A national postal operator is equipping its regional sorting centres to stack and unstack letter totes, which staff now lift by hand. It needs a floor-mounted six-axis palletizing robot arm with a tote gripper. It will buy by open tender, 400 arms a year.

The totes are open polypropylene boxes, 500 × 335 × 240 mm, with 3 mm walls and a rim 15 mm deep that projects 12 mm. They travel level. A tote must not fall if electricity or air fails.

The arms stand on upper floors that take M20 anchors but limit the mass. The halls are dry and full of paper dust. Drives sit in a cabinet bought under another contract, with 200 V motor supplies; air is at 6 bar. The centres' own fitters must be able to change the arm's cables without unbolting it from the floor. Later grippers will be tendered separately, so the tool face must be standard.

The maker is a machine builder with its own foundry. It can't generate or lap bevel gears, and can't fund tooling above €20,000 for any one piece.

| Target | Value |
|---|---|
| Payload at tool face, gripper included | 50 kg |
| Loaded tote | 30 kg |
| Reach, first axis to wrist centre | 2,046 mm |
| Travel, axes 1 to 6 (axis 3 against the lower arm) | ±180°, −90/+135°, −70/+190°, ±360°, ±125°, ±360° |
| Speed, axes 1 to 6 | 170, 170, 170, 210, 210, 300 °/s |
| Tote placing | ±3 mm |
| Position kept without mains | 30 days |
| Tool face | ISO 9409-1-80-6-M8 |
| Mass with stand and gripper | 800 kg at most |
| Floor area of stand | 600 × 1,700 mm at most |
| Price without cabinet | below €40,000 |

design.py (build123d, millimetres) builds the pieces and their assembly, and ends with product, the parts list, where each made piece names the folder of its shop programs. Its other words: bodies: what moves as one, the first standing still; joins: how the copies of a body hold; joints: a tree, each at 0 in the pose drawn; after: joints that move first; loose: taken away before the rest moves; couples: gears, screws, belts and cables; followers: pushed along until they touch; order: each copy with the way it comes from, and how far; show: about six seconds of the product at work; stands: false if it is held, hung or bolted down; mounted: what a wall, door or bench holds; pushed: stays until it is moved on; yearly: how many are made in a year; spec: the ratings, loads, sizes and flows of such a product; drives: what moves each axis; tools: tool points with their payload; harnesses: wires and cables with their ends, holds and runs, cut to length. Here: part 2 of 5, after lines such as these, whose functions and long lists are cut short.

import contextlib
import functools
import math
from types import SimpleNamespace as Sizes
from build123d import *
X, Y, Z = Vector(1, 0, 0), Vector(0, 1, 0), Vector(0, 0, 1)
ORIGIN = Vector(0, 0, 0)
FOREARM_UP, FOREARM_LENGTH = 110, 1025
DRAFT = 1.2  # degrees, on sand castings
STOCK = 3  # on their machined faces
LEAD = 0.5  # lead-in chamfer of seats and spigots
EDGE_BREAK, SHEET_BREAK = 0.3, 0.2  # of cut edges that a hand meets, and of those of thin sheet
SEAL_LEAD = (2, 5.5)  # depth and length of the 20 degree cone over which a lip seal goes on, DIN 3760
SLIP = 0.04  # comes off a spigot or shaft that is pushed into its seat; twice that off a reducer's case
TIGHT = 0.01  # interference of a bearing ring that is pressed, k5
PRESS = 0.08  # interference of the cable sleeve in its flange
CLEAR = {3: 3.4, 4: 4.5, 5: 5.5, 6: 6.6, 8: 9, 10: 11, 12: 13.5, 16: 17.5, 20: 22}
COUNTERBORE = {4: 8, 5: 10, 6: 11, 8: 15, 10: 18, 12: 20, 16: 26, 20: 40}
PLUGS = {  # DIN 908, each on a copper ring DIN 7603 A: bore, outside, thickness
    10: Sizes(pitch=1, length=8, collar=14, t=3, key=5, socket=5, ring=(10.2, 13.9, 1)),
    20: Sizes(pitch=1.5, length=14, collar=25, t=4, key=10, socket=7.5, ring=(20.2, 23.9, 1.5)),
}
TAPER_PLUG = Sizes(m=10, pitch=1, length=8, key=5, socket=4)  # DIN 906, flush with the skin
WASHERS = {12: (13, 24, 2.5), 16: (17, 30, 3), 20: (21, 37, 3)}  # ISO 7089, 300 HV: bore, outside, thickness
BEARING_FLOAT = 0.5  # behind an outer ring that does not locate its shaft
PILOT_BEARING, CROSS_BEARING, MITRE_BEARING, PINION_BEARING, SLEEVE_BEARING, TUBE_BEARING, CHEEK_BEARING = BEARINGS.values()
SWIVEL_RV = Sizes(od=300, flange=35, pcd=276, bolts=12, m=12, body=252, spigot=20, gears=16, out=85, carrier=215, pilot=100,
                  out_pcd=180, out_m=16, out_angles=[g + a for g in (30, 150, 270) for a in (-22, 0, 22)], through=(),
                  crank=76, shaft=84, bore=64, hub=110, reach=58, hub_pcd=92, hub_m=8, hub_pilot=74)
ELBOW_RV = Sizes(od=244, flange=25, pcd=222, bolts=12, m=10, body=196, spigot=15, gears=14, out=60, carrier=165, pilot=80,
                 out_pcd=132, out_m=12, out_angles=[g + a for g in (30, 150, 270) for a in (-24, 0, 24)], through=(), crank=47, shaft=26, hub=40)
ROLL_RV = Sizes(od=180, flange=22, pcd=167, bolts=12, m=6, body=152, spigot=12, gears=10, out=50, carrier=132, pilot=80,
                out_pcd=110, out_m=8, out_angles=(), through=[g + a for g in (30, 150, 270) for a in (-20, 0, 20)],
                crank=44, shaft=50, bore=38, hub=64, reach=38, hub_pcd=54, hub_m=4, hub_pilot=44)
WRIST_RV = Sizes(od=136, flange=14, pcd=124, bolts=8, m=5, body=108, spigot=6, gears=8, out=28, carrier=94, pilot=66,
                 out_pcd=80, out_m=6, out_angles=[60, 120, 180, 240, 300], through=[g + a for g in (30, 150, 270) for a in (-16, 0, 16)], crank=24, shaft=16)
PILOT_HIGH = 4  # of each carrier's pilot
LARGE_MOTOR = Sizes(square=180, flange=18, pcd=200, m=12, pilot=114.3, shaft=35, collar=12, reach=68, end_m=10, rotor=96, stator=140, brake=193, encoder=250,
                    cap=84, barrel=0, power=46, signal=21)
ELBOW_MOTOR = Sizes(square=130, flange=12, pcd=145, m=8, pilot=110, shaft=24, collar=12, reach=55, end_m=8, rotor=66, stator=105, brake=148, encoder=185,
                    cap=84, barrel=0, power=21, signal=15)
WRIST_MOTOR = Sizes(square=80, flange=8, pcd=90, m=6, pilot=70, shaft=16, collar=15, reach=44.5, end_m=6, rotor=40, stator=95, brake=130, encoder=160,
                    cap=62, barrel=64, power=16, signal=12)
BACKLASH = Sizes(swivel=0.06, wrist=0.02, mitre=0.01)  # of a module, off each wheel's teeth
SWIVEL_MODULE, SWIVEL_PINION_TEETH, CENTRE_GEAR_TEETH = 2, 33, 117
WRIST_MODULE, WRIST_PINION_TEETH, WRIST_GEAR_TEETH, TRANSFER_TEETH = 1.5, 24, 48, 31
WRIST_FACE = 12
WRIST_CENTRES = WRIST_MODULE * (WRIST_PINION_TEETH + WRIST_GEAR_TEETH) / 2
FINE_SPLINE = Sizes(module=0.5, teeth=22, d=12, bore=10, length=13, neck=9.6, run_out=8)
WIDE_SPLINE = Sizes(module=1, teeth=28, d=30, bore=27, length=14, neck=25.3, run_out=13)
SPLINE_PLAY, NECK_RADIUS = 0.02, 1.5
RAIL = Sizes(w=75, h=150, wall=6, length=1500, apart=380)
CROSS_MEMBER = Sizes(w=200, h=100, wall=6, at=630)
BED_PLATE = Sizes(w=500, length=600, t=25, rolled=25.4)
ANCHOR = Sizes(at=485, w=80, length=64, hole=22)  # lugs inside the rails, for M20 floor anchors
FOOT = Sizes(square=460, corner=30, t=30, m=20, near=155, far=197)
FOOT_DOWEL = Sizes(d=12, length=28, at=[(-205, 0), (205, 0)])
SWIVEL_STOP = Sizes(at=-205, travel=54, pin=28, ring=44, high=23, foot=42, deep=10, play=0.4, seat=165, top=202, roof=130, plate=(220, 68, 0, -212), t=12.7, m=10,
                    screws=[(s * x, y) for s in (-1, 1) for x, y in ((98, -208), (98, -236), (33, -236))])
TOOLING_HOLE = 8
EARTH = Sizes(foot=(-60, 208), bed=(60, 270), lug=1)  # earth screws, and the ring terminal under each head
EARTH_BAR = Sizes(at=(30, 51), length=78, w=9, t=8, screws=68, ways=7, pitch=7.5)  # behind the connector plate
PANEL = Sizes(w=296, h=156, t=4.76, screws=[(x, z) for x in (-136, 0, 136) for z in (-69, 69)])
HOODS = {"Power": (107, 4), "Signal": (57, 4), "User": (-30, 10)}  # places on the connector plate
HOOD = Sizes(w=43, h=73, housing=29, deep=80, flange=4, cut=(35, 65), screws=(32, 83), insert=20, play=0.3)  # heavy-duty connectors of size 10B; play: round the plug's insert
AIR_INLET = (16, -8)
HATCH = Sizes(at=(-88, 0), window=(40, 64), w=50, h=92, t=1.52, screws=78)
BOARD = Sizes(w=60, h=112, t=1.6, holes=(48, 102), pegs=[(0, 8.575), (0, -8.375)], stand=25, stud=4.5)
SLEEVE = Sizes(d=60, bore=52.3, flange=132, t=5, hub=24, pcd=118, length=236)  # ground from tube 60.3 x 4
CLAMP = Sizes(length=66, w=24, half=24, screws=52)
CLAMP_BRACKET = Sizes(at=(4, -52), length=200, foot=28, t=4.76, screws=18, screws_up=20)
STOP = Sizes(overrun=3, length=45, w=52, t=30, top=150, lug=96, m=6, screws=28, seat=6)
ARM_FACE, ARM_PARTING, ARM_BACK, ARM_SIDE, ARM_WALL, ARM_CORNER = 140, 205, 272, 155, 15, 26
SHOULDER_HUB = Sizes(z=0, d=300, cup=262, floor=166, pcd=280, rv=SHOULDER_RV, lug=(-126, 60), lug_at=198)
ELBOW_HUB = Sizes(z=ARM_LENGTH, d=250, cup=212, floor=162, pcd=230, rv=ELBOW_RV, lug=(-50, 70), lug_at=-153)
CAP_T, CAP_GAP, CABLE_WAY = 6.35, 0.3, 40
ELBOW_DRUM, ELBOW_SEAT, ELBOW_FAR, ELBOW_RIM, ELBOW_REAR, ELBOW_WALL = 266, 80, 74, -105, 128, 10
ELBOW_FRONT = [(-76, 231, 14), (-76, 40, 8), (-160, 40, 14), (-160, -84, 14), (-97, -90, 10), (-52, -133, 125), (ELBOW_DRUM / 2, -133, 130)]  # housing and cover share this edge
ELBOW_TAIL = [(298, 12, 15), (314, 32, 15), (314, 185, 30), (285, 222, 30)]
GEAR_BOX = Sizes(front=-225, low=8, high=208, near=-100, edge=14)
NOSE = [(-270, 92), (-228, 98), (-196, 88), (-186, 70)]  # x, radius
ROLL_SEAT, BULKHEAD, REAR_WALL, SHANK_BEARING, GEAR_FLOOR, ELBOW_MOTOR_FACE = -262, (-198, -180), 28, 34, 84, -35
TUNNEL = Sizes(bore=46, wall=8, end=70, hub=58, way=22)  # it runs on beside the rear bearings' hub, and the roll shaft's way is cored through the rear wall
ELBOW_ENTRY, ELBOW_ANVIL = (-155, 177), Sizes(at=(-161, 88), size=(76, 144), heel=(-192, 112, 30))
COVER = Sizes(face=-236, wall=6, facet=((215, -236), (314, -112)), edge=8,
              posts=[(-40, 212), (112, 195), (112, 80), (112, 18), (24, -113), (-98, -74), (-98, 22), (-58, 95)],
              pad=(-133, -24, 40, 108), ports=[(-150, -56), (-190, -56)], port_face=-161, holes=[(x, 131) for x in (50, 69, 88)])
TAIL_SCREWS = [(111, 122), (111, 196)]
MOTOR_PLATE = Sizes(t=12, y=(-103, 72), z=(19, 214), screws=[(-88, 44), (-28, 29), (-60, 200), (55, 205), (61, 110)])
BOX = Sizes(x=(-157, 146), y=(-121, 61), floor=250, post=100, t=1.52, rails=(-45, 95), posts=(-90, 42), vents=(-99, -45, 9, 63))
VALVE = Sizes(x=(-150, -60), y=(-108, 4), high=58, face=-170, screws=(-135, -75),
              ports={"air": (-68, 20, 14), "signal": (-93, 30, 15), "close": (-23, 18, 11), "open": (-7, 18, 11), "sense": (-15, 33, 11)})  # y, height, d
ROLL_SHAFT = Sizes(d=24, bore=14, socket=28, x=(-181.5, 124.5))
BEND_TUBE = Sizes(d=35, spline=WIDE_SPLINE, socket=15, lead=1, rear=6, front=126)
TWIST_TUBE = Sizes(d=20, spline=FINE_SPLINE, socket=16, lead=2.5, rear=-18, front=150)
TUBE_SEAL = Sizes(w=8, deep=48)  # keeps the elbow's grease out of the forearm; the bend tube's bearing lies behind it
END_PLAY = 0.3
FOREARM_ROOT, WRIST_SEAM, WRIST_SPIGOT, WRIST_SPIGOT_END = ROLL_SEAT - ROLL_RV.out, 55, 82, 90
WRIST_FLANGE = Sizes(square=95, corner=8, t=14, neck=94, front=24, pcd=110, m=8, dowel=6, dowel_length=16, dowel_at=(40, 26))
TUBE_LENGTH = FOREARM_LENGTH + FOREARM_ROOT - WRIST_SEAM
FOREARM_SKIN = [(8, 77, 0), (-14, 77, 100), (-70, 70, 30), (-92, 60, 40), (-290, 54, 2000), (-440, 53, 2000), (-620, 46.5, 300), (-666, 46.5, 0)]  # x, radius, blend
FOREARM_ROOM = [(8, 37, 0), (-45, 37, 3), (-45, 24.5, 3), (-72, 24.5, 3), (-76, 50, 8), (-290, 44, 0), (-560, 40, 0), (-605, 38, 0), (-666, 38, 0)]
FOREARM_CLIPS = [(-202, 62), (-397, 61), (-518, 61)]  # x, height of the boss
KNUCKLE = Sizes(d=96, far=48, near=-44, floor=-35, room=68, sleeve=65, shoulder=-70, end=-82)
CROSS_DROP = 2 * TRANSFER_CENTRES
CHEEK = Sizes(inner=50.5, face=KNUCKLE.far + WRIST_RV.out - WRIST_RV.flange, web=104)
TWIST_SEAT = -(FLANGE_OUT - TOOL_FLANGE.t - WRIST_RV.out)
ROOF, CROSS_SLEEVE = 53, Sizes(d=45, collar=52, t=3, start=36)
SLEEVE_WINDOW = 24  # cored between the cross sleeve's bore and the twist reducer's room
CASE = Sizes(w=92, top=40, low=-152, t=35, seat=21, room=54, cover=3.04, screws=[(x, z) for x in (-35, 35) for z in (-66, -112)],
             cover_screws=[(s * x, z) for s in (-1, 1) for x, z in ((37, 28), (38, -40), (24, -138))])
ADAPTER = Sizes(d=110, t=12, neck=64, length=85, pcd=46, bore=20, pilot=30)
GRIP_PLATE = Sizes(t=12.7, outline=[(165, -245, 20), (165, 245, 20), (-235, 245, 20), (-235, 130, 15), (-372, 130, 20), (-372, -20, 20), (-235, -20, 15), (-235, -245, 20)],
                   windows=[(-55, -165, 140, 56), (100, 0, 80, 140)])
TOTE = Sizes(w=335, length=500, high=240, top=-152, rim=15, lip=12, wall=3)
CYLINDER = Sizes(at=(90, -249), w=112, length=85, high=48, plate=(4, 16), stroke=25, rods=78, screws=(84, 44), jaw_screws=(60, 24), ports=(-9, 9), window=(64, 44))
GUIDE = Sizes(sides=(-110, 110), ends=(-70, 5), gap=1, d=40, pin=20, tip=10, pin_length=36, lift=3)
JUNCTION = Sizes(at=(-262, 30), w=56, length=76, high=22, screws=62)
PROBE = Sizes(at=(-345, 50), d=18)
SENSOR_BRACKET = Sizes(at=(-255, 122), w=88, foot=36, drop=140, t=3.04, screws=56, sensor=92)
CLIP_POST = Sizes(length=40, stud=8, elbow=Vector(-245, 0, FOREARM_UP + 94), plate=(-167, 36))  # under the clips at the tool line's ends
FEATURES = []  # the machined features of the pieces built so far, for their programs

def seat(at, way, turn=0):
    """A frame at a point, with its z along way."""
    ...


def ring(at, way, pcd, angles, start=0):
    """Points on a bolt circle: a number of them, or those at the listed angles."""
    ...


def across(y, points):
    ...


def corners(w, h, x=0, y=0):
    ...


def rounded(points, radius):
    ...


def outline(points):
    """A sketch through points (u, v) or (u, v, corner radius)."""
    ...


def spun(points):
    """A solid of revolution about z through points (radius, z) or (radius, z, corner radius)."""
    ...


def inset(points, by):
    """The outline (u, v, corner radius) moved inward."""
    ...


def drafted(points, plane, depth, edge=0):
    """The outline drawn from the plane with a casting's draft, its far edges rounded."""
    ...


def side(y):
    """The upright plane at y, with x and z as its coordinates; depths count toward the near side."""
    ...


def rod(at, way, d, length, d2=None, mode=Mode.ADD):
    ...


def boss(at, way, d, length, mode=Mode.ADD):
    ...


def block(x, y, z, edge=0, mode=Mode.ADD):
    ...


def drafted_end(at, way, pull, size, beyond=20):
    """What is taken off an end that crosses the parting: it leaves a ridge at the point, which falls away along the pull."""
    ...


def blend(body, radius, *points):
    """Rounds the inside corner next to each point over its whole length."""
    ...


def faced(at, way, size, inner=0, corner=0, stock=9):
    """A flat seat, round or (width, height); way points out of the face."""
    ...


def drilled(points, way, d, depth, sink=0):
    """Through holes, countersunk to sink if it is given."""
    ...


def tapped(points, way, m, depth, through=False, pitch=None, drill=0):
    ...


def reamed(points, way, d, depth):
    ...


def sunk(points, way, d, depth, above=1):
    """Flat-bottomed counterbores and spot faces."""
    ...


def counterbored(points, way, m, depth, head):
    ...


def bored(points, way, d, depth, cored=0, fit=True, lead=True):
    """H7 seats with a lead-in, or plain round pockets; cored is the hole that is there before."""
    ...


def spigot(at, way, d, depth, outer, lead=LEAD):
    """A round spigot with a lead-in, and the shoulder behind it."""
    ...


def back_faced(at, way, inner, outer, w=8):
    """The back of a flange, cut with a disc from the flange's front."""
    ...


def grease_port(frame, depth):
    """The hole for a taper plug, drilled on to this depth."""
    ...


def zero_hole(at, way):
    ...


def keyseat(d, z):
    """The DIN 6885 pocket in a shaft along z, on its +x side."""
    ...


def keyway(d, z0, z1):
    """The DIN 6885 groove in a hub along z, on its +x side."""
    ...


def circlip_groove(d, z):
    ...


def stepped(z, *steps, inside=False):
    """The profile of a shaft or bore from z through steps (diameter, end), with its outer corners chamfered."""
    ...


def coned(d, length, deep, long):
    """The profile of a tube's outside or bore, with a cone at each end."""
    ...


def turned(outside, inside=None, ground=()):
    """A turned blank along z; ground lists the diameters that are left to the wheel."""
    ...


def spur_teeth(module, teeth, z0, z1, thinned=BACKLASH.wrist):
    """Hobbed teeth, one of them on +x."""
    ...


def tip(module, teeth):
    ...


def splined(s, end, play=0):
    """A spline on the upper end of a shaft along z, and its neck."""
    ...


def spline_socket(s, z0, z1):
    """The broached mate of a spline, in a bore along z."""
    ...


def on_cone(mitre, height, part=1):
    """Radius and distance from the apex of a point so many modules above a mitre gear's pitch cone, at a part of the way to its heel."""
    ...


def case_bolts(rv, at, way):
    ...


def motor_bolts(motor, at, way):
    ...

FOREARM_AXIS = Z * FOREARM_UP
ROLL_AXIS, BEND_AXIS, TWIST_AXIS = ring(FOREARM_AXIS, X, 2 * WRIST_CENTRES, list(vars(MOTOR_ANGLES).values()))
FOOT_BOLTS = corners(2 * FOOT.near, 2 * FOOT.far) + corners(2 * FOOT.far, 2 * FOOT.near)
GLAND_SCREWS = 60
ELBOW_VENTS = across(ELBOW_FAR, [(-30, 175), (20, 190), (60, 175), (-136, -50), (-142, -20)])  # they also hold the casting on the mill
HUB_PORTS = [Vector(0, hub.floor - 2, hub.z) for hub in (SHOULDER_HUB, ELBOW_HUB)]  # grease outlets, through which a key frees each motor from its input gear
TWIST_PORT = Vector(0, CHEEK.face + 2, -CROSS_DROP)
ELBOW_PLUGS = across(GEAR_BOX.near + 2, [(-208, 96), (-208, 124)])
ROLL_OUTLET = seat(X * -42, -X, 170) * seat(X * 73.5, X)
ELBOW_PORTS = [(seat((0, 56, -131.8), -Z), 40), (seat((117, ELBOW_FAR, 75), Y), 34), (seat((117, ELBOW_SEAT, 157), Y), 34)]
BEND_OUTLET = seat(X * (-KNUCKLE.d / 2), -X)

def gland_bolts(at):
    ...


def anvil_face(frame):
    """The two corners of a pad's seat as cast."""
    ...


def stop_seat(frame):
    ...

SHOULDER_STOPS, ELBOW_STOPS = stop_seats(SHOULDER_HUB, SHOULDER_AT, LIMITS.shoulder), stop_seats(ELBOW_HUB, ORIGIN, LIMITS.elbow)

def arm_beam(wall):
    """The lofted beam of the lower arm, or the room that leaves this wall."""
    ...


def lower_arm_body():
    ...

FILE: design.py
def lower_arm_rooms():
    with BuildPart() as room:
        add(arm_beam(ARM_WALL))
        for hub in (SHOULDER_HUB, ELBOW_HUB):
            add(seat(Z * hub.z, Y, 90 if hub.z == 0 else -90) * spun([(0, hub.floor), (hub.cup / 2, hub.floor, 10), (hub.cup / 2, ARM_BACK + STOCK + 1), (0, ARM_BACK + STOCK + 1)]))
    return room.part


def make_lower_arm():
    with BuildPart() as arm:
        add(lower_arm_body())
        add(lower_arm_rooms(), mode=Mode.SUBTRACT)
        for hub, port in zip((SHOULDER_HUB, ELBOW_HUB), HUB_PORTS):
            faced((0, ARM_FACE, hub.z), -Y, hub.d, stock=STOCK + 1)
            bored((0, ARM_FACE, hub.z), -Y, hub.rv.pilot, PILOT_HIGH + 1)
            faced((sum(hub.lug) / 2, STOP.lug, hub.z + hub.lug_at), -Y, (hub.lug[1] - hub.lug[0], STOP.length + 6), stock=STOCK + 1)
            faced((0, ARM_BACK, hub.z), Y, hub.d, inner=hub.cup - 4, stock=STOCK + 1)
            bolts = ring((0, hub.floor, hub.z), Y, hub.rv.out_pcd, hub.rv.out_angles)
            sunk(bolts, Y, WASHERS[hub.rv.out_m][1] + 2, 2)
            drilled(bolts, Y, CLEAR[hub.rv.out_m], hub.floor - ARM_FACE)
            tapped(ring((0, ARM_BACK, hub.z), Y, hub.pcd, 6), Y, 6, 12)
            sunk(port, Y, PLUGS[20].collar + 1, 0, above=3)
            tapped(port, Y, 20, port.Y - ARM_FACE - PILOT_HIGH - 1, through=True, pitch=PLUGS[20].pitch)
        for hub, way in ((SHOULDER_HUB, -X), (ELBOW_HUB, X)):
            zero_hole(Vector(0, 170, hub.z) + way * (hub.d / 2 - 1), way)
    return arm.part


HOUSING_EDGE = [*ELBOW_FRONT, (ELBOW_DRUM / 2, 226, 0)]


def elbow_housing_body():
    box = rounded([(GEAR_BOX.front, GEAR_BOX.low), (-50, GEAR_BOX.low), (-50, GEAR_BOX.high), (GEAR_BOX.front, GEAR_BOX.high)], 18)
    with BuildPart() as body:
        add(drafted(HOUSING_EDGE, side(0), STOCK - ELBOW_RIM))
        add(drafted(HOUSING_EDGE, side(0), -ELBOW_FAR))
        add(drafted(box, side(0), -GEAR_BOX.near, edge=GEAR_BOX.edge))
        add(drafted(box, side(0), -ELBOW_FAR, edge=GEAR_BOX.edge))
        nose = seat(FOREARM_AXIS, X, 90) * spun([(0, NOSE[0][0]), *[(r, x) for x, r in NOSE], (0, NOSE[-1][0])])
        add(nose - drafted_end(FOREARM_AXIS + X * (ROLL_SEAT - 5), -X, Y, 200))
        for x in BOX.rails:
            rail = rounded(corners(26, 40, x, BOX.floor + STOCK - 18), 4)
            add(drafted(rail, side(0), 104))
            add(drafted(rail, side(0), -58))
        boss(ORIGIN, Y, ELBOW_RV.od + 8, ELBOW_SEAT + STOCK)
        add(drafted(anvil_face(ELBOW_STOPS[0]) + anvil_face(ELBOW_STOPS[1]) + [ELBOW_ANVIL.heel], side(40), 40 - STOP.top - STOCK))
        for pad in (corners(84, 50, *ELBOW_ENTRY), corners(30, 104, TAIL_SCREWS[0][0], (TAIL_SCREWS[0][1] + TAIL_SCREWS[1][1]) / 2)):
            add(drafted(rounded(pad, 12), side(40), 40 - ELBOW_SEAT - STOCK))
        blend(body, 5, (-124, ELBOW_FAR, 0))  # reducer seat
        blend(body, 2.5, (83, -52, 226), (-57, -52, 229))  # rails
    return body.part


def elbow_housing_rooms():
    middle = (FOREARM_AXIS + ROLL_AXIS) / 2
    with BuildPart() as cable_room:  # open toward the cover
        extrude((side(ELBOW_FAR - ELBOW_WALL) * outline(inset(HOUSING_EDGE, ELBOW_WALL - 1))).face(), ELBOW_FAR - ELBOW_WALL - ELBOW_RIM + STOCK + 1, dir=-Y)
        block((BULKHEAD[1], -40), (GEAR_BOX.near + ELBOW_WALL, ELBOW_FAR - ELBOW_WALL - 1), (GEAR_BOX.low + 12, GEAR_BOX.high - 12), edge=6)
        block((ELBOW_REAR - 22, 150), (-130, 90), (4, 250), edge=6, mode=Mode.SUBTRACT)
        block((BULKHEAD[0], -90), (44, 90), (0, 150), edge=6, mode=Mode.SUBTRACT)  # the wall under the anvil
        for axis, d in ((FOREARM_AXIS, 100), (BEND_AXIS, 58), (TWIST_AXIS, 58), (ROLL_AXIS, 42)):  # walls round the input gears
            rod(axis + X * (GEAR_FLOOR - 8), X, d, 40, mode=Mode.SUBTRACT)
        add(seat(ORIGIN, Y) * spun([(0, ELBOW_MOTOR_FACE - STOCK), (85, ELBOW_MOTOR_FACE - STOCK), (88, 22, 10), (104, 44, 6), (ELBOW_DRUM / 2, 46), (ELBOW_DRUM / 2, 80), (0, 80)]), mode=Mode.SUBTRACT)
        with BuildSketch(Plane(seat(middle + X * BULKHEAD[0], X))):
            SlotCenterToCenter(WRIST_CENTRES, TUNNEL.bore + 2 * TUNNEL.wall)
        extrude(amount=GEAR_FLOOR - BULKHEAD[0], mode=Mode.SUBTRACT)
        for at in across(ELBOW_RIM - 10, COVER.posts):
            rod(at, Y, 24, 36, mode=Mode.SUBTRACT)
    with BuildPart() as room:
        add(cable_room.part)
        with BuildSketch(Plane(seat(middle + X * BULKHEAD[1], X))):  # the tunnel round the three wrist shafts
            SlotCenterToCenter(WRIST_CENTRES, TUNNEL.bore)
        extrude(amount=TUNNEL.end - BULKHEAD[1])
        rod(FOREARM_AXIS + X * REAR_WALL, X, TUNNEL.hub, TUNNEL.end - REAR_WALL + 1, mode=Mode.SUBTRACT)
        rod(ROLL_AXIS + X * REAR_WALL, X, TUNNEL.way, ELBOW_REAR + 7 - REAR_WALL)
        for axis in (BEND_AXIS, TWIST_AXIS):
            rod(axis + (FOREARM_AXIS - axis) * 0.02 + X * (GEAR_FLOOR + STOCK), X, 38, 34)
        r = ROLL_RV.body / 2 - STOCK
        add(seat(FOREARM_AXIS, X, 90) * spun([(0, ROLL_SEAT - 6), (r, ROLL_SEAT - 6), (r, ROLL_SEAT + 22), (r + 7, ROLL_SEAT + 26), (r + 7, BULKHEAD[0] - STOCK, 4), (21, BULKHEAD[0] - STOCK),
                                              (21, BULKHEAD[1] + 10), (16, BULKHEAD[1] + 10), (16, GEAR_FLOOR + STOCK), (38, GEAR_FLOOR + STOCK, 4), (38, ELBOW_REAR + 7), (0, ELBOW_REAR + 7)]))
        r, hole = ELBOW_RV.body / 2 - STOCK, ELBOW_MOTOR.pilot / 2 - STOCK
        add(seat(ORIGIN, Y) * spun([(0, ELBOW_MOTOR_FACE - STOCK - 1), (hole, ELBOW_MOTOR_FACE - STOCK - 1), (hole, -12), (70, -4, 6), (72, 30, 10), (r, 50, 8),
                                    (r, ELBOW_SEAT + STOCK + 1), (0, ELBOW_SEAT + STOCK + 1)]))
    return room.part


def make_elbow_housing():
    nose, rear, entry = FOREARM_AXIS + X * ROLL_SEAT, FOREARM_AXIS + X * ELBOW_REAR, across(ELBOW_SEAT, [ELBOW_ENTRY])[0]
    with BuildPart() as housing:
        add(elbow_housing_body())
        add(elbow_housing_rooms(), mode=Mode.SUBTRACT)
        # cover side and elbow motor
        faced((-14, ELBOW_RIM, 50), -Y, (310, 380), stock=STOCK + 1)
        tapped(across(ELBOW_RIM, COVER.posts), -Y, 6, 13)
        faced(Y * ELBOW_MOTOR_FACE, -Y, (ELBOW_MOTOR.square + 3,) * 2, corner=8, stock=STOCK + 1)
        bored(Y * ELBOW_MOTOR_FACE, -Y, ELBOW_MOTOR.pilot, 5, cored=ELBOW_MOTOR.pilot - 2 * STOCK)
        tapped(motor_bolts(ELBOW_MOTOR, Y * ELBOW_MOTOR_FACE, -Y), -Y, ELBOW_MOTOR.m, 16)
        sunk(ELBOW_PLUGS, -Y, 18, 0, above=3)
        tapped(ELBOW_PLUGS, -Y, 10, 21, through=True, pitch=1)
        # elbow reducer, stop, cable entry, motor cover
        faced(Y * ELBOW_SEAT, Y, ELBOW_RV.od + 10, inner=ELBOW_RV.body - 10, stock=STOCK + 1)
        bored(Y * ELBOW_SEAT, Y, ELBOW_RV.body, ELBOW_RV.spigot + 2, cored=ELBOW_RV.body - 2 * STOCK)
        tapped(case_bolts(ELBOW_RV, Y * ELBOW_SEAT, Y), Y, ELBOW_RV.m, 23)
        faced(across(STOP.top, [ELBOW_ANVIL.at]), Y, ELBOW_ANVIL.size, stock=2 * STOCK)
        for frame in ELBOW_STOPS:
            stop_seat(frame)
        faced(entry, Y, (90, 52), corner=10, stock=STOCK + 1)
        sunk(entry, Y, CABLE_WAY, 24)
        drilled(ELBOW_VENTS, Y, TOOLING_HOLE, ELBOW_WALL)
        tapped(gland_bolts(entry), Y, 5, 10)
        faced(sum(across(ELBOW_SEAT, TAIL_SCREWS), ORIGIN) / 2, Y, (44, 116), corner=20, stock=STOCK + 1)
        tapped(across(ELBOW_SEAT, TAIL_SCREWS), Y, 6, 14)
        # roll reducer and its pinion
        faced(nose, -X, ROLL_RV.od + 10, inner=ROLL_RV.body - 10, stock=6)
        bored(nose, -X, ROLL_RV.body, 26, cored=ROLL_RV.body - 2 * STOCK)
        tapped(case_bolts(ROLL_RV, nose, -X), -X, ROLL_RV.m, 15)
        faced(FOREARM_AXIS + X * BULKHEAD[0], -X, ROLL_RV.body - 1, inner=38, stock=STOCK + 1)
        bored(ROLL_AXIS + X * BULKHEAD[0], -X, PINION_BEARING.od, PINION_BEARING.w, lead=False)  # too deep for a chamfer
        sunk(ROLL_AXIS + X * BULKHEAD[0], -X, 34, BULKHEAD[1] - BULKHEAD[0] + 1)
        tapped(ring(ROLL_AXIS + X * BULKHEAD[0], -X, 50, [90, 270]), -X, 5, 11)
        # input gears of bend and twist
        faced((ELBOW_REAR, -14, 90), X, (200, 290), stock=7)
        bored(rear, X, 84, ELBOW_REAR - GEAR_FLOOR, cored=30, fit=False)
        bored([a + X * ELBOW_REAR for a in (BEND_AXIS, TWIST_AXIS)], X, 44, ELBOW_REAR - GEAR_FLOOR, fit=False)
        bored(FOREARM_AXIS + X * GEAR_FLOOR, X, TUBE_BEARING.od, TUBE_BEARING.w, cored=32)
        bored(FOREARM_AXIS + X * (GEAR_FLOOR - TUBE_BEARING.w), X, SLEEVE_BEARING.od, GEAR_FLOOR - TUBE_BEARING.w - SHANK_BEARING + BEARING_FLOAT, cored=32)
        sunk(FOREARM_AXIS + X * GEAR_FLOOR, X, 39, GEAR_FLOOR - REAR_WALL + 1)
        sunk(ROLL_AXIS + X * ELBOW_REAR, X, ROLL_SHAFT.d + 4, ELBOW_REAR - REAR_WALL + 1)
        tapped([(ELBOW_REAR, y, z) for y, z in MOTOR_PLATE.screws], X, 6, 14)
        # rails for the valve box
        faced([(x, -23, BOX.floor) for x in BOX.rails], Z, (30, 170), stock=6)
        tapped([(x, y, BOX.floor) for x in BOX.rails for y in BOX.posts], Z, 6, 12)
        sunk(CLIP_POST.elbow, Z, 12, 0, above=4)
        tapped(CLIP_POST.elbow, Z, 5, 10)
        for port in ELBOW_PORTS:
            grease_port(*port)
        zero_hole((ELBOW_REAR, 60, 0), X)
        zero_hole(FOREARM_AXIS + Vector(-250, 95, 0), Y)
    return housing.part


COVER_EDGE = [*ELBOW_FRONT, (ELBOW_DRUM / 2, 8, 6), *ELBOW_TAIL]


def cover_form(wall):
    """The elbow cover's outside, or the room that leaves this wall."""
    (x0, y0), (x1, y1) = COVER.facet
    slope = Vector(y1 - y0, x0 - x1, 0).normalized()
    with BuildPart() as form:
        add(drafted(inset(COVER_EDGE, wall), side(ELBOW_RIM + STOCK), ELBOW_RIM + STOCK - COVER.face - wall))
        split(bisect_by=Plane(Vector(x0, y0, 0) - slope * wall, z_dir=slope), keep=Keep.BOTTOM)
        crown = form.faces().filter_by(lambda f: f.normal_at().Y < -0.5)
        fillet(crown.edges(), COVER.edge - wall)
    return form.part


def elbow_cover_body():
    x, z, w, h = COVER.pad
    with BuildPart() as body:
        add(cover_form(0))
        add(drafted(rounded(corners(w, h, x, z), 5), side(COVER.face + 2), 8))  # pad for the user's hose clamps
        for at in COVER.posts[:2]:
            add(drafted(rounded(corners(34, 18, *at), 5), side(COVER.face + 2), 10))
        add(drafted(rounded(corners(14, 34, COVER.port_face + 3, COVER.ports[0][1]), 4), side(ELBOW_RIM + STOCK), 110))
        blend(body, 2.5, *across(COVER.face, [(-113, -24), (-40, 221), (112, 186)]))  # the three pads
    return body.part


def make_elbow_cover():
    x, z, _, h = COVER.pad
    ports = [(COVER.port_face, y, z) for y, z in COVER.ports]
    with BuildPart() as cover:
        add(elbow_cover_body())
        add(cover_form(COVER.wall), mode=Mode.SUBTRACT)
        faced((75, ELBOW_RIM, 50), Y, (500, 380), stock=STOCK + 1)
        sunk(across(COVER.face, COVER.posts), -Y, 12, 0.5, above=9)
        drilled(across(COVER.face, COVER.posts), -Y, CLEAR[6], COVER.wall)
        tapped([(x, COVER.face - 6, z + k * h / 4) for k in (-1.5, -0.5, 0.5, 1.5)], -Y, 8, 6 + COVER.wall, through=True)
        tapped(across(COVER.face, COVER.holes), -Y, 4, COVER.wall, through=True)
        sunk(ports, -X, 25, 0, above=5)
        for port, pitch in zip(ports, (1, 1.5)):
            tapped(port, -X, 16, 9, through=True, pitch=pitch)
    return cover.part


def tail_form(wall, front):
    """The motor cover's outside from x = front, or the room that leaves this wall."""
    return drafted(inset([(front, 6, 12), *ELBOW_TAIL, (front, 228, 12)], wall), side(ELBOW_RIM - STOCK), ELBOW_RIM - STOCK - ELBOW_SEAT - COVER.wall + wall, edge=COVER.edge - wall + 1)


def motor_cover_body():
    return tail_form(0, 40)


def motor_cover_rooms():
    (x, low), (_, high) = TAIL_SCREWS
    with BuildPart() as room:
        block((20, ELBOW_REAR + 6), (ELBOW_RIM - 10, ELBOW_SEAT + 10), (0, 240))
        extrude((side(ELBOW_SEAT) * outline(rounded(corners(60, high - low + 30, x + 16, (low + high) / 2), 12))).face(), 20, dir=Y, mode=Mode.SUBTRACT)  # leaves the lip
        add(tail_form(COVER.wall, 40))
    return room.part


def make_motor_cover():
    with BuildPart() as cover:
        add(motor_cover_body())
        add(motor_cover_rooms(), mode=Mode.SUBTRACT)
        faced((225, ELBOW_RIM + 0.5, 117), -Y, (200, 230), stock=STOCK + 1)
        counterbored(across(ELBOW_SEAT + COVER.wall, TAIL_SCREWS), Y, 6, COVER.wall, 0.5)
        drilled(ELBOW_PORTS[2][0].position + Y * COVER.wall, Y, TAPER_PLUG.m + 4, COVER.wall)
    return cover.part


def along_forearm(rows):
    return seat(ORIGIN, X, -90) * spun([(0, rows[0][0]), *[(r, x, blend) for x, r, blend in rows], (0, rows[-1][0])])


def wrist_flange(x0, x1):
    """The square in which forearm and wrist meet, as cast between two stations."""
    half, r = WRIST_FLANGE.square / 2, WRIST_FLANGE.corner
    top = half * (1 - math.tan(math.radians(DRAFT)))
    with BuildPart(mode=Mode.PRIVATE) as flange:
        extrude((Plane.YZ.offset(x0) * outline([(half, 0), (top, half, r), (-top, half, r), (-half, 0), (-top, -half, r), (top, -half, r)])).face(), x1 - x0, dir=X)
        for x, way in ((x0, -X), (x1, X)):
            add(drafted_end(X * x, way, Z, 110), mode=Mode.SUBTRACT)
    return flange.part


def wrist_bolts(x):
    return ring(X * x, X, WRIST_FLANGE.pcd, 4, start=45)


def forearm_body():
    with BuildPart() as body:
        add(along_forearm(FOREARM_SKIN))
        add(drafted_end(X * (STOCK + 1), X, Z, 170), mode=Mode.SUBTRACT)
        add(drafted_end(X * (-TUBE_LENGTH - STOCK - 1), -X, Z, 110), mode=Mode.SUBTRACT)
        add(wrist_flange(-TUBE_LENGTH - STOCK - 1, -TUBE_LENGTH + WRIST_FLANGE.t + STOCK + 1))
        for way in (1, -1):  # a rib on each side of the root
            add(drafted(rounded([(-70, -68), (-70, 68), (-240, 53), (-240, -53)], 5), Plane.XY, way * 7, edge=3))
        for x, high in FOREARM_CLIPS:
            boss((x, 0, 40), Z, 22, high + STOCK - 40)
            fillet(body.edges(Select.NEW).sort_by(SortBy.LENGTH)[-1], 4)
    return body.part


def forearm_rooms():
    return along_forearm(FOREARM_ROOM)


def make_forearm():
    mouth, f = X * -TUBE_LENGTH, WRIST_FLANGE
    with BuildPart() as forearm:
        add(forearm_body())
        add(forearm_rooms(), mode=Mode.SUBTRACT)
        faced(ORIGIN, X, 160, inner=70, stock=STOCK + 2)
        bored(ORIGIN, X, ROLL_RV.pilot, TUBE_SEAL.deep, cored=TUBE_BEARING.od - 2 * STOCK)
        bored(X * -TUBE_SEAL.deep, X, TUBE_BEARING.od, TUBE_SEAL.w + BEARING_FLOAT + TUBE_BEARING.w, cored=TUBE_BEARING.od - 2 * STOCK)
        tapped(ring(ORIGIN, -X, ROLL_RV.out_pcd, ROLL_RV.through), X, ROLL_RV.out_m, 20)
        faced(mouth, -X, f.pcd + 22, inner=72, stock=STOCK + 2)
        bored(mouth, -X, WRIST_SPIGOT, 48, cored=76)
        back_faced(mouth + X * f.t, -X, f.neck, f.pcd + 22)
        drilled(wrist_bolts(mouth.X), -X, CLEAR[f.m], f.t)
        reamed((mouth.X, *f.dowel_at), -X, f.dowel, f.dowel_length / 2)
        for x, high in FOREARM_CLIPS:
            faced((x, 0, high), Z, 26, stock=STOCK + 1)
            tapped((x, 0, high), Z, 5, 10)
        grease_port(ROLL_OUTLET, 36)
        zero_hole((-8, FOREARM_SKIN[0][1], 0), Y)
    return forearm.part


def wrist_base_body():
    r = KNUCKLE.d / 2
    with BuildPart() as body:
        add(seat(ORIGIN, Y, 180) * spun([(0, KNUCKLE.end - 8), (29, KNUCKLE.end - 8), (30, KNUCKLE.near - 6, 4), (r, KNUCKLE.near - 3, 3), (r, KNUCKLE.far + 8), (0, KNUCKLE.far + 8)]))
        add(wrist_flange(WRIST_FLANGE.front, WRIST_SEAM + STOCK + 1))
        rod(X * WRIST_SEAM, X, WRIST_SPIGOT + 2 * STOCK, WRIST_SPIGOT_END - WRIST_SEAM + 8)
        for at, way in ((Y * KNUCKLE.far, Y), (Y * KNUCKLE.end, -Y), (X * WRIST_SPIGOT_END, X)):
            add(drafted_end(at + way * (STOCK + 1), way, Z, 110), mode=Mode.SUBTRACT)
    return body.part


def wrist_base_rooms():
    r, mouth = KNUCKLE.room / 2, KNUCKLE.sleeve / 2 - STOCK
    with BuildPart() as room:
        add(seat(ORIGIN, Y, 180) * spun([(0, KNUCKLE.floor), (r, KNUCKLE.floor, 3), (r, 35), (mouth, 37), (mouth, KNUCKLE.far + 5), (0, KNUCKLE.far + 5)]))
        add(seat(ORIGIN, X, 45) * spun([(0, 0), (r - 1, 0), (r - 1, 35), (mouth, 37), (mouth, WRIST_SPIGOT_END + 5), (0, WRIST_SPIGOT_END + 5)]))
    return room.part


SLEEVE_PCD = (KNUCKLE.sleeve + WRIST_SPIGOT) / 2


def make_wrist_base():
    far, end, tail = Y * KNUCKLE.far, Y * KNUCKLE.end, X * WRIST_SPIGOT_END
    with BuildPart() as knuckle:
        add(wrist_base_body())
        add(wrist_base_rooms(), mode=Mode.SUBTRACT)
        faced(far, Y, KNUCKLE.d + 4, inner=55, stock=STOCK + 2)
        bored(far, Y, WRIST_RV.pilot, 14, cored=KNUCKLE.sleeve - 2 * STOCK)
        tapped(ring(far, -Y, WRIST_RV.out_pcd, WRIST_RV.through), Y, WRIST_RV.out_m, 12.5, drill=14.5)
        bored(Y * KNUCKLE.floor, Y, MITRE_BEARING.od, CROSS_SLEEVE.start + MITRE_BEARING.w + KNUCKLE.floor)
        faced(end, -Y, 60, stock=STOCK + 2)
        spigot(end, -Y, CHEEK_BEARING.d + TIGHT, KNUCKLE.shoulder - KNUCKLE.end, 64)
        spigot(Y * KNUCKLE.shoulder, -Y, 55, 2, 64, lead=0)
        drilled(end, -Y, 20, KNUCKLE.floor - KNUCKLE.end)
        bored(end, -Y, CROSS_BEARING.od, CROSS_BEARING.w, cored=20)
        faced(tail, X, 92, inner=55, stock=STOCK + 2)
        spigot(tail, X, WRIST_SPIGOT - SLIP, WRIST_SPIGOT_END - WRIST_SEAM, WRIST_FLANGE.pcd + 22)
        bored(tail, X, KNUCKLE.sleeve, 56, cored=KNUCKLE.sleeve - 2 * STOCK)
        tapped(ring(tail, X, SLEEVE_PCD, 6), X, 4, 9)
        tapped(wrist_bolts(WRIST_SEAM), X, WRIST_FLANGE.m, 22)
        reamed((WRIST_SEAM, *WRIST_FLANGE.dowel_at), X, WRIST_FLANGE.dowel, WRIST_FLANGE.dowel_length / 2)
        grease_port(BEND_OUTLET, 16)
        zero_hole((0, 20, KNUCKLE.d / 2), Z)
    return knuckle.part


def wrist_body_body():
    r = WRIST_RV.od / 2
    with BuildPart() as cheek:
        with BuildSketch(side(CHEEK.inner - 2)):
            Circle(r)
            Polygon((-r + 8, 0), (-CHEEK.web / 2, -80), (-26, TWIST_SEAT + 12), (0, TWIST_SEAT + 8), (26, TWIST_SEAT + 12), (CHEEK.web / 2, -80), (r - 8, 0), align=None)
        extrude(amount=-24)
        add(drafted_end((0, CHEEK.inner, -30), -Y, X, 220), mode=Mode.SUBTRACT)
        add(drafted_end((0, CHEEK.face + STOCK + 1, -30), Y, X, 220), mode=Mode.SUBTRACT)
    with BuildPart() as body:
        add(spun([(0, TWIST_SEAT - 8), (r, TWIST_SEAT - 8), (r, TWIST_SEAT + 18, 5), (r - 12, TWIST_SEAT + 25, 10), (0, TWIST_SEAT + 36)]))
        add(drafted_end(Z * (TWIST_SEAT - STOCK - 1), -Z, X, 150), mode=Mode.SUBTRACT)
        add(cheek.part)
        rod((0, -55, -CROSS_DROP), Y, ROOF, 112)
        pad = rounded([(KNUCKLE.shoulder - STOCK - 1, TWIST_SEAT + 8), (-CHEEK.inner - 3, TWIST_SEAT + 8), (-CHEEK.inner - 3, -56), (KNUCKLE.shoulder - STOCK - 1, -56)], 3)
        for way in (1, -1):
            add(drafted(pad, Plane.YZ, way * (CASE.w / 2 - 1)))
    return body.part


def wrist_body_rooms():
    r = WRIST_RV.body / 2 - STOCK
    with BuildPart() as room:
        add(spun([(0, TWIST_SEAT - 5), (r, TWIST_SEAT - 5), (r, TWIST_SEAT + 18, 2), (24, TWIST_SEAT + 19), (23, TWIST_SEAT + 28), (14, TWIST_SEAT + 38), (0, TWIST_SEAT + 38)]))
        add(seat(Z * -CROSS_DROP, Y) * spun([(0, KNUCKLE.shoulder - 5), (19.5, KNUCKLE.shoulder - 5), (19.5, 50, 10), (0, 50)]))
        block((-SLEEVE_WINDOW / 2, SLEEVE_WINDOW / 2), (2 - r, 0), (TWIST_SEAT + 10, -CROSS_DROP), edge=3)
    return room.part


def make_wrist_body():
    under, far, near = Z * TWIST_SEAT, Y * CHEEK.face, Vector(0, KNUCKLE.shoulder, -CROSS_DROP)
    with BuildPart() as wrist:
        add(wrist_body_body())
        add(wrist_body_rooms(), mode=Mode.SUBTRACT)
        faced(under, -Z, WRIST_RV.od + 4, inner=WRIST_RV.body - 10, stock=STOCK + 2)
        bored(under, -Z, WRIST_RV.body, WRIST_RV.spigot + 1, cored=WRIST_RV.body - 2 * STOCK)
        tapped(case_bolts(WRIST_RV, under, -Z), -Z, WRIST_RV.m, 12.5)
        faced(far, Y, WRIST_RV.od + 4, stock=12)
        bored(far, Y, WRIST_RV.body, CHEEK.face - CHEEK.inner + 1)
        tapped(case_bolts(WRIST_RV, far, -Y), Y, WRIST_RV.m, CHEEK.face - CHEEK.inner, through=True)
        sunk(TWIST_PORT, Y, 18, 0, above=3)
        tapped(TWIST_PORT, Y, 10, 14, through=True, pitch=1)
        faced(near, -Y, (CASE.w + 4, 80), stock=STOCK + 2)
        bored(near, -Y, CROSS_SLEEVE.d, 60, cored=39)
        tapped(across(KNUCKLE.shoulder, CASE.screws), -Y, 6, 10.5, drill=12.5)
        zero_hole((-WRIST_RV.od / 2, CHEEK.face - 6, 0), -X)
        zero_hole((WRIST_RV.od / 2, 0, TWIST_SEAT + 7), X)  # its mate is the tool flange's pin hole
    return wrist.part


# ================================================================ bed
def box_tube(tube, length):
    with BuildPart() as bar:
        with BuildSketch(Plane.YZ):
            RectangleRounded(tube.w, tube.h, 2 * tube.wall)
            RectangleRounded(tube.w - 2 * tube.wall, tube.h - 2 * tube.wall, tube.wall, mode=Mode.SUBTRACT)
        extrude(amount=length / 2, both=True)
        chamfer(bar.faces().filter_by(Axis.X).edges(), EDGE_BREAK)
    return bar.part


def make_bed_rail():
    return box_tube(RAIL, RAIL.length)


def make_bed_cross_member():
    return box_tube(CROSS_MEMBER, RAIL.apart)


BED_HOLES = [(s * (BED_PLATE.length / 2 - 25), y) for s in (-1, 1) for y in (-150, 0, 150)]  # they hold the plate on the mill


def make_bed_plate():
    with BuildPart() as plate:
        with BuildSketch():
            RectangleRounded(BED_PLATE.length, BED_PLATE.w, 15)
        extrude(amount=BED_PLATE.rolled)
        drilled([(*p, BED_PLATE.rolled) for p in BED_HOLES], Z, TOOLING_HOLE, BED_PLATE.rolled)
        tapped([(*p, BED_PLATE.rolled) for p in FOOT_BOLTS], Z, FOOT.m, BED_PLATE.rolled, through=True)
        tapped((EARTH.bed[1], -EARTH.bed[0], BED_PLATE.rolled), Z, 6, 14)
        reamed([(y, x, BED_PLATE.rolled) for x, y in FOOT_DOWEL.at], Z, FOOT_DOWEL.d, FOOT_DOWEL.length / 2 + 1)
        faced(Z * BED_PLATE.t, Z, (FOOT.square + 20, BED_PLATE.w + 10), stock=1)
    return plate.part


def make_anchor_lug():
    with BuildPart() as lug:
        with BuildSketch():
            RectangleRounded(ANCHOR.length, ANCHOR.w, 5)
        extrude(amount=BED_PLATE.rolled)
        drilled(Z * BED_PLATE.rolled, Z, ANCHOR.hole, BED_PLATE.rolled)
    return lug.part


# ================================================================ sheet metal
def channel(length, width, heights, t):
    """A strip along x whose ends are bent up to these heights (0: not bent)."""
    r = round(1.3 * t)
    ends = [[(s * length / 2, 0, r + t), (s * length / 2, h), (s * (length / 2 - t), h), (s * (length / 2 - t), t, r)] if h else [(s * length / 2, 0), (s * length / 2, t)]
            for s, h in zip((-1, 1), heights)]
    extrude((Plane.XZ * outline(ends[0] + ends[1][::-1])).face(), width / 2, both=True)
    FEATURES.append(Sizes(kind="channel", length=length, width=width, heights=heights, r=r))


def rim_edges(sheet):
    """The cut edges round a channel."""
    faces = sheet.faces()
    return (faces.filter_by(Axis.Y) + faces.group_by(Axis.Z)[-1]).edges()


BOARD_POSTS = corners(*BOARD.holes, *HATCH.at)
HATCH_SCREWS = [(HATCH.at[0], HATCH.at[1] + s * HATCH.screws / 2) for s in (-1, 1)]

HOOD_SCREWS = [p for at in HOODS.values() for p in corners(*HOOD.screws, *at)]
EARTH_BAR_SCREWS = [(EARTH_BAR.at[0] + s * EARTH_BAR.screws / 2, EARTH_BAR.at[1]) for s in (-1, 1)]
CLAMP_BRACKET_SCREWS = [(CLAMP_BRACKET.at[0] + s * CLAMP_BRACKET.screws / 2, CLAMP_BRACKET.at[1] + CLAMP_BRACKET.screws_up) for s in (-1, 1)]


def make_connector_plate():
    with BuildPart() as plate:
        with BuildSketch():
            RectangleRounded(PANEL.w, PANEL.h, 4)
            with Locations(*PANEL.screws):
                Circle(CLEAR[5] / 2, mode=Mode.SUBTRACT)
            with Locations(*HOODS.values()):
                RectangleRounded(*HOOD.cut, 1, mode=Mode.SUBTRACT)
            with Locations(HATCH.at):
                RectangleRounded(*HATCH.window, 4, mode=Mode.SUBTRACT)
        extrude(amount=PANEL.t)
        tapped([(*p, PANEL.t) for p in BOARD_POSTS], Z, 3, PANEL.t, through=True)
        tapped([(*p, PANEL.t) for p in HATCH_SCREWS + HOOD_SCREWS + EARTH_BAR_SCREWS], Z, 4, PANEL.t, through=True)
        tapped([(*p, PANEL.t) for p in CLAMP_BRACKET_SCREWS], Z, 5, PANEL.t, through=True)
        tapped((*AIR_INLET, PANEL.t), Z, 16, PANEL.t, through=True, pitch=1)
    return plate.part


def make_clamp_bracket():
    b = CLAMP_BRACKET
    with BuildPart() as bracket:
        channel(b.length, CLAMP.length, (0, b.foot), b.t)
        drilled([(b.length / 2, s * b.screws / 2, b.screws_up) for s in (-1, 1)], X, CLEAR[5], b.t)
        tapped([((CLAMP.w - b.length) / 2, s * CLAMP.screws / 2, b.t) for s in (-1, 1)], Z, 6, b.t, through=True)
    return bracket.part


def make_stop_plate():
    s = SWIVEL_STOP
    with BuildPart() as plate:
        with BuildSketch():
            add(outline(rounded(corners(*s.plate), 5)))
            with Locations((0, s.at)):
                SlotCenterToCenter(2 * s.travel, s.pin + s.play, mode=Mode.SUBTRACT)
        extrude(amount=s.t)
        drilled([(*p, s.t) for p in s.screws], Z, CLEAR[s.m], s.t)
    return plate.part


def make_battery_lid():
    with BuildPart() as lid:
        with BuildSketch():
            RectangleRounded(HATCH.w, HATCH.h, 6)
            with GridLocations(0, HATCH.screws, 1, 2):
                Circle(CLEAR[4] / 2, mode=Mode.SUBTRACT)
        extrude(amount=HATCH.t)
    return lid.part


def make_battery_board():
    with BuildPart() as board:
        with BuildSketch():
            Rectangle(BOARD.w, BOARD.h)
            with GridLocations(*BOARD.holes, 2, 2):
                Circle(3.2 / 2, mode=Mode.SUBTRACT)
            with Locations(*BOARD.pegs):  # of the cell's holder
                Circle(3 / 2, mode=Mode.SUBTRACT)
        extrude(amount=BOARD.t)
    return board.part


def hub_cap(hub):
    """One of the two halves that close round the harness."""
    with BuildPart() as cap:
        with BuildSketch():
            Circle(hub.d / 2 - 2)
            Circle(CABLE_WAY / 2, mode=Mode.SUBTRACT)
            with PolarLocations(hub.pcd / 2, 6):
                Circle(CLEAR[6] / 2, mode=Mode.SUBTRACT)
            split(bisect_by=Plane.YZ.offset(CAP_GAP / 2))
        extrude(amount=CAP_T)
        tapped((GLAND_SCREWS / 2, 0, CAP_T), Z, 5, CAP_T, through=True)
    return cap.part


def make_shoulder_cap():
    return hub_cap(SHOULDER_HUB)


def make_elbow_cap():
    return hub_cap(ELBOW_HUB)


BOX_MIDDLE = Vector(sum(BOX.x) / 2, sum(BOX.y) / 2, BOX.floor)
BOX_POSTS = [(x - BOX_MIDDLE.X, y - BOX_MIDDLE.Y) for x in BOX.rails for y in BOX.posts]
VALVE_SCREWS = [(x, sum(VALVE.y) / 2) for x in VALVE.screws]


def make_valve_tray():
    length, width = BOX.x[1] - BOX.x[0], BOX.y[1] - BOX.y[0]
    with BuildPart() as tray:
        channel(length, width - 5, (BOX.post - 1, BOX.post - 1), BOX.t)
        chamfer(rim_edges(tray), SHEET_BREAK)
        with Locations(*BOX_POSTS):
            Hole(CLEAR[6] / 2)
        with Locations(*[(x - BOX_MIDDLE.X, y - BOX_MIDDLE.Y) for x, y in VALVE_SCREWS]):
            Hole(CLEAR[5] / 2)
        with BuildSketch(Plane.YZ):  # the valve's ports look out here
            with Locations((sum(VALVE.y) / 2 - BOX_MIDDLE.Y, 28)):
                RectangleRounded(VALVE.y[1] - VALVE.y[0] - 4, 34, 3)
        extrude(amount=-length, mode=Mode.SUBTRACT)
    return tray.part


def make_valve_lid():
    """Upside down, its x across the arm."""
    with BuildPart() as lid:
        channel(BOX.y[1] - BOX.y[0], BOX.x[1] - BOX.x[0], (BOX.post + 2, BOX.post + 2), BOX.t)
        with Locations(*[(y, x) for x, y in BOX_POSTS]):
            Hole(CLEAR[6] / 2)
        with BuildSketch(Plane.YZ):
            with Locations(*[(x - BOX_MIDDLE.X, 13) for x in BOX.vents]):
                SlotOverall(30, 7)
        extrude(amount=100, both=True, mode=Mode.SUBTRACT)
        vents = [edge for face in lid.faces().filter_by(Axis.X) for wire in face.inner_wires() for edge in wire.edges()]
        chamfer(rim_edges(lid) + vents, SHEET_BREAK)
    return lid.part


def case_outline():
    return [(-CASE.w / 2, CASE.low, 40), (CASE.w / 2, CASE.low, 40), (CASE.w / 2, CASE.top, 14), (-CASE.w / 2, CASE.top, 14)]


def make_gear_cover():
    with BuildPart() as cover:
        extrude(outline(case_outline()).face(), CASE.cover, dir=Z)
        with Locations(*CASE.cover_screws):
            Hole(CLEAR[4] / 2)
    return cover.part


def both_ends(points):
    """The points of one end of the gripper, and those of the other, half a turn on."""
    return [(s * x, s * y) for s in (1, -1) for x, y in points]


CYLINDER_MIDDLE = (CYLINDER.at[0], CYLINDER.at[1] + CYLINDER.length / 2)
CYLINDER_SCREWS = corners(*CYLINDER.screws, *CYLINDER_MIDDLE)
GUIDE_INSET = TOTE.lip + TOTE.wall + GUIDE.gap + GUIDE.pin / 2
GUIDES = both_ends([(TOTE.w / 2 - GUIDE_INSET, y) for y in GUIDE.sides] + [(x, GUIDE_INSET - TOTE.length / 2) for x in GUIDE.ends])
JUNCTION_SCREWS = [(JUNCTION.at[0], JUNCTION.at[1] + s * JUNCTION.screws / 2) for s in (-1, 1)]
BRACKET_SCREWS = [(SENSOR_BRACKET.at[0] + s * SENSOR_BRACKET.screws / 2, SENSOR_BRACKET.at[1] - 24) for s in (-1, 1)]
SENSOR_WAY = (-305, 96)


def make_gripper_plate():
    t = GRIP_PLATE.t
    with BuildPart() as plate:
        extrude(outline(GRIP_PLATE.outline).face(), t, dir=Z)
        with BuildSketch():
            for x, y, w, h in GRIP_PLATE.windows:  # lightening
                with Locations(*both_ends([(x, y)])):
                    RectangleRounded(w, h, 15)
            with Locations(*both_ends([CYLINDER_MIDDLE])):
                RectangleRounded(*CYLINDER.window, 8)
            with Locations(SENSOR_WAY):
                Circle(10)
            Circle(ADAPTER.pilot / 2 + 0.15)
        extrude(amount=t, mode=Mode.SUBTRACT)
        drilled(ring(Z * t, Z, ADAPTER.pcd, 6) + [(*p, t) for p in GUIDES + both_ends(CYLINDER_SCREWS)], Z, CLEAR[8], t)
        tapped([(*p, t) for p in JUNCTION_SCREWS + BRACKET_SCREWS + [CLIP_POST.plate]], Z, 5, t, through=True)
        tapped((*PROBE.at, t), Z, PROBE.d, t, through=True, pitch=1)
    return plate.part


def make_sensor_bracket():
    b = SENSOR_BRACKET
    with BuildPart() as bracket:
        channel(b.foot, b.w, (0, b.drop), b.t)
        with Locations((b.foot / 2 - 24, 0)), GridLocations(0, b.screws, 1, 2):
            Hole(CLEAR[5] / 2, 2 * b.t)
        tapped([(b.foot / 2, 0, b.sensor + s * 15) for s in (-1, 1)], X, 3, b.t, through=True)
    return bracket.part


# ================================================================ turned and milled pieces
def make_cable_sleeve():
    with BuildPart() as sleeve:
        turned(coned(SLEEVE.d, SLEEVE.length, *SEAL_LEAD), coned(SLEEVE.bore, SLEEVE.length, -LEAD, LEAD), ground=[SLEEVE.d])
    return sleeve.part


def make_sleeve_flange():
    with BuildPart() as flange:
        turned(stepped(0, (SLEEVE.flange, SLEEVE.t), (SWIVEL_RV.pilot - SLIP, SLEEVE.hub)), stepped(0, (SLEEVE.d - PRESS, SLEEVE.hub), inside=True), ground=[SLEEVE.d - PRESS])
        drilled(ring(ORIGIN, Z, SLEEVE.pcd, 4), -Z, CLEAR[5], SLEEVE.t)
    return flange.part


CENTRE_GEAR = Sizes(teeth=(15, 39), web=25, recess=190)  # teeth and web: heights over the reducer's hub; recess: its diameter
SWIVEL_PINION = Sizes(face=28, d=50, length=142, head=51)


def make_centre_gear():
    rv, (z0, z1) = SWIVEL_RV, CENTRE_GEAR.teeth
    with BuildPart() as gear:
        turned(stepped(-3, (rv.hub_pilot - SLIP, 0), (rv.hub, z0), (tip(SWIVEL_MODULE, CENTRE_GEAR_TEETH), z1)),
               stepped(-3, (rv.bore, CENTRE_GEAR.web), (CENTRE_GEAR.recess, z1), inside=True), ground=[rv.hub_pilot - SLIP])
        drilled(ring(Z * CENTRE_GEAR.web, Z, rv.hub_pcd, 6), Z, CLEAR[rv.hub_m], CENTRE_GEAR.web)
        spur_teeth(SWIVEL_MODULE, CENTRE_GEAR_TEETH, z0, z1, BACKLASH.swivel)
    return gear.part


def make_swivel_pinion():
    p, motor = SWIVEL_PINION, LARGE_MOTOR
    floor = p.length - (motor.reach - motor.collar) - 6
    with BuildPart() as pinion:
        recess = stepped(0, (COUNTERBORE[motor.end_m] + 2, p.head), inside=True)[:2] + [(COUNTERBORE[motor.end_m] / 2 + 1, p.head)]
        bore = [(motor.shaft / 2, floor)] + stepped(floor, (motor.shaft, p.length), inside=True)[2:]
        turned(stepped(0, (tip(SWIVEL_MODULE, SWIVEL_PINION_TEETH), p.face), (p.d, p.length)),
               recess + [(CLEAR[motor.end_m] / 2, z) for z in (p.head, floor)] + bore, ground=[motor.shaft])
        keyway(motor.shaft, floor + 10, p.length)
        spur_teeth(SWIVEL_MODULE, SWIVEL_PINION_TEETH, 0, p.face, BACKLASH.swivel)
    return pinion.part


WRIST_PINION_LENGTH = 30
MOTOR_FACE = ELBOW_REAR + MOTOR_PLATE.t
TWIST_GEAR_AT = MOTOR_FACE - WRIST_MOTOR.collar - 1
BEND_GEAR_AT = TWIST_GEAR_AT - WRIST_FACE - 4
ROLL_GEAR_AT = ROLL_SEAT + ROLL_RV.reach


def make_wrist_pinion():
    with BuildPart() as pinion:
        turned(stepped(0, (tip(WRIST_MODULE, WRIST_PINION_TEETH), WRIST_FACE + 2), (28, WRIST_PINION_LENGTH)),
               stepped(0, (WRIST_MOTOR.shaft, WRIST_PINION_LENGTH), inside=True), ground=[WRIST_MOTOR.shaft])
        keyway(WRIST_MOTOR.shaft, 0, WRIST_PINION_LENGTH)
        spur_teeth(WRIST_MODULE, WRIST_PINION_TEETH, 0, WRIST_FACE + 2)
    return pinion.part


def make_bend_gear():
    """Hollow input gear of the bend axis; z runs toward the wrist."""
    collar, shoulder, end = [BEND_GEAR_AT - x for x in (GEAR_FLOOR, SHANK_BEARING + SLEEVE_BEARING.w, BEND_TUBE.rear)]
    with BuildPart() as gear:
        turned(stepped(0, (tip(WRIST_MODULE, WRIST_GEAR_TEETH), WRIST_FACE), (40, collar), (TUBE_BEARING.d, collar + TUBE_BEARING.w + 1), (33.5, shoulder), (SLEEVE_BEARING.d, end)),
               stepped(0, (PILOT_BEARING.od, PILOT_BEARING.w), (18, end - PILOT_BEARING.w), (PILOT_BEARING.od, end), inside=True),
               ground=[TUBE_BEARING.d, SLEEVE_BEARING.d, PILOT_BEARING.od])
        splined(WIDE_SPLINE, end, SPLINE_PLAY)
        spur_teeth(WRIST_MODULE, WRIST_GEAR_TEETH, 0, WRIST_FACE)
    return gear.part


def make_twist_gear():
    """Input gear of the twist axis, cut on its shaft; z runs toward the wrist."""
    back, end = TWIST_GEAR_AT - ELBOW_REAR, TWIST_GEAR_AT - TWIST_TUBE.rear
    with BuildPart() as gear:
        turned(stepped(back - PILOT_BEARING.w, (PILOT_BEARING.d, back), (14.8, 0), (tip(WRIST_MODULE, WRIST_GEAR_TEETH), WRIST_FACE),
                       (14.8, TWIST_GEAR_AT - BEND_GEAR_AT), (PILOT_BEARING.d, end)), ground=[PILOT_BEARING.d])
        circlip_groove(PILOT_BEARING.d, TWIST_GEAR_AT - BEND_TUBE.rear)
        splined(FINE_SPLINE, end, SPLINE_PLAY)
        spur_teeth(WRIST_MODULE, WRIST_GEAR_TEETH, 0, WRIST_FACE)
    return gear.part


ROLL_PINION = Sizes(at=ROLL_GEAR_AT - 1, face=16, tail=43, key=58, length=73)


def make_roll_pinion():
    p, shoulder = ROLL_PINION, BULKHEAD[0] - ROLL_PINION.at
    with BuildPart() as pinion:
        turned(stepped(0, (tip(WRIST_MODULE, WRIST_PINION_TEETH), p.face), (23, shoulder), (PINION_BEARING.d, p.tail), (WRIST_MOTOR.shaft - SLIP, p.length)),
               ground=[PINION_BEARING.d, WRIST_MOTOR.shaft - SLIP])
        circlip_groove(PINION_BEARING.d, shoulder + PINION_BEARING.w)
        keyseat(WRIST_MOTOR.shaft, p.key)
        spur_teeth(WRIST_MODULE, WRIST_PINION_TEETH, 0, p.face)
    return pinion.part


def make_roll_gear():
    rv, face = ROLL_RV, ROLL_PINION.face - 2
    with BuildPart() as gear:
        turned(stepped(-3, (rv.hub_pilot - SLIP, 0), (tip(WRIST_MODULE, WRIST_GEAR_TEETH), face)), stepped(-3, (rv.bore, face), inside=True), ground=[rv.hub_pilot - SLIP])
        drilled(ring(Z * face, Z, rv.hub_pcd, 6), Z, CLEAR[rv.hub_m], face)
        spur_teeth(WRIST_MODULE, WRIST_GEAR_TEETH, 0, face)
    return gear.part


def make_roll_shaft():
    length = ROLL_SHAFT.x[1] - ROLL_SHAFT.x[0]
    with BuildPart() as shaft:
        rod(ORIGIN, Z, ROLL_SHAFT.d, length)
        Hole(ROLL_SHAFT.bore / 2)
        for end, way in ((0, -Z), (length, Z)):
            reamed(Z * end, way, WRIST_MOTOR.shaft, ROLL_SHAFT.socket + 5)
            keyway(WRIST_MOTOR.shaft, *sorted((end, end - way.Z * ROLL_SHAFT.socket)))
    return shaft.part


def quill(tube):
    """A drive tube that slides on a spline at each end."""
    length = tube.rear + FOREARM_LENGTH - tube.front + 2 * (tube.socket - END_PLAY)
    with BuildPart() as shaft:
        turned(coned(tube.d, length, *SEAL_LEAD), coned(tube.spline.bore, length, -tube.lead, tube.lead), ground=[tube.d])
        for z in (0, length - tube.socket):
            spline_socket(tube.spline, z, z + tube.socket)
    return shaft.part


def make_bend_tube():
    return quill(BEND_TUBE)


def make_twist_tube():
    return quill(TWIST_TUBE)


MITRE = Sizes(floor=28, pilot=30, shoulder=38, hub=43, front=14, sleeve_end=95)  # from the apex


def mitre_head(mitre, front=None):
    """Face cone and back cone of a mitre gear; front cuts its toe flat."""
    heel, back = on_cone(mitre, 1), on_cone(mitre, -1.8)
    return [(heel[0] * front / heel[1], front) if front else on_cone(mitre, 1, mitre.toe), heel, back], back[1]


def mitre_dish(mitre):
    """The toe's hollow, in which the smaller pair turns."""
    r, z = on_cone(mitre, 1, mitre.toe)
    return [(r - 0.4, z), (r - 0.4 - (MITRE.floor - z), MITRE.floor)]


def behind(z, *steps):
    """Steps that start at a wider face."""
    return [(steps[0][0] / 2, z)] + stepped(z, *steps)[2:]
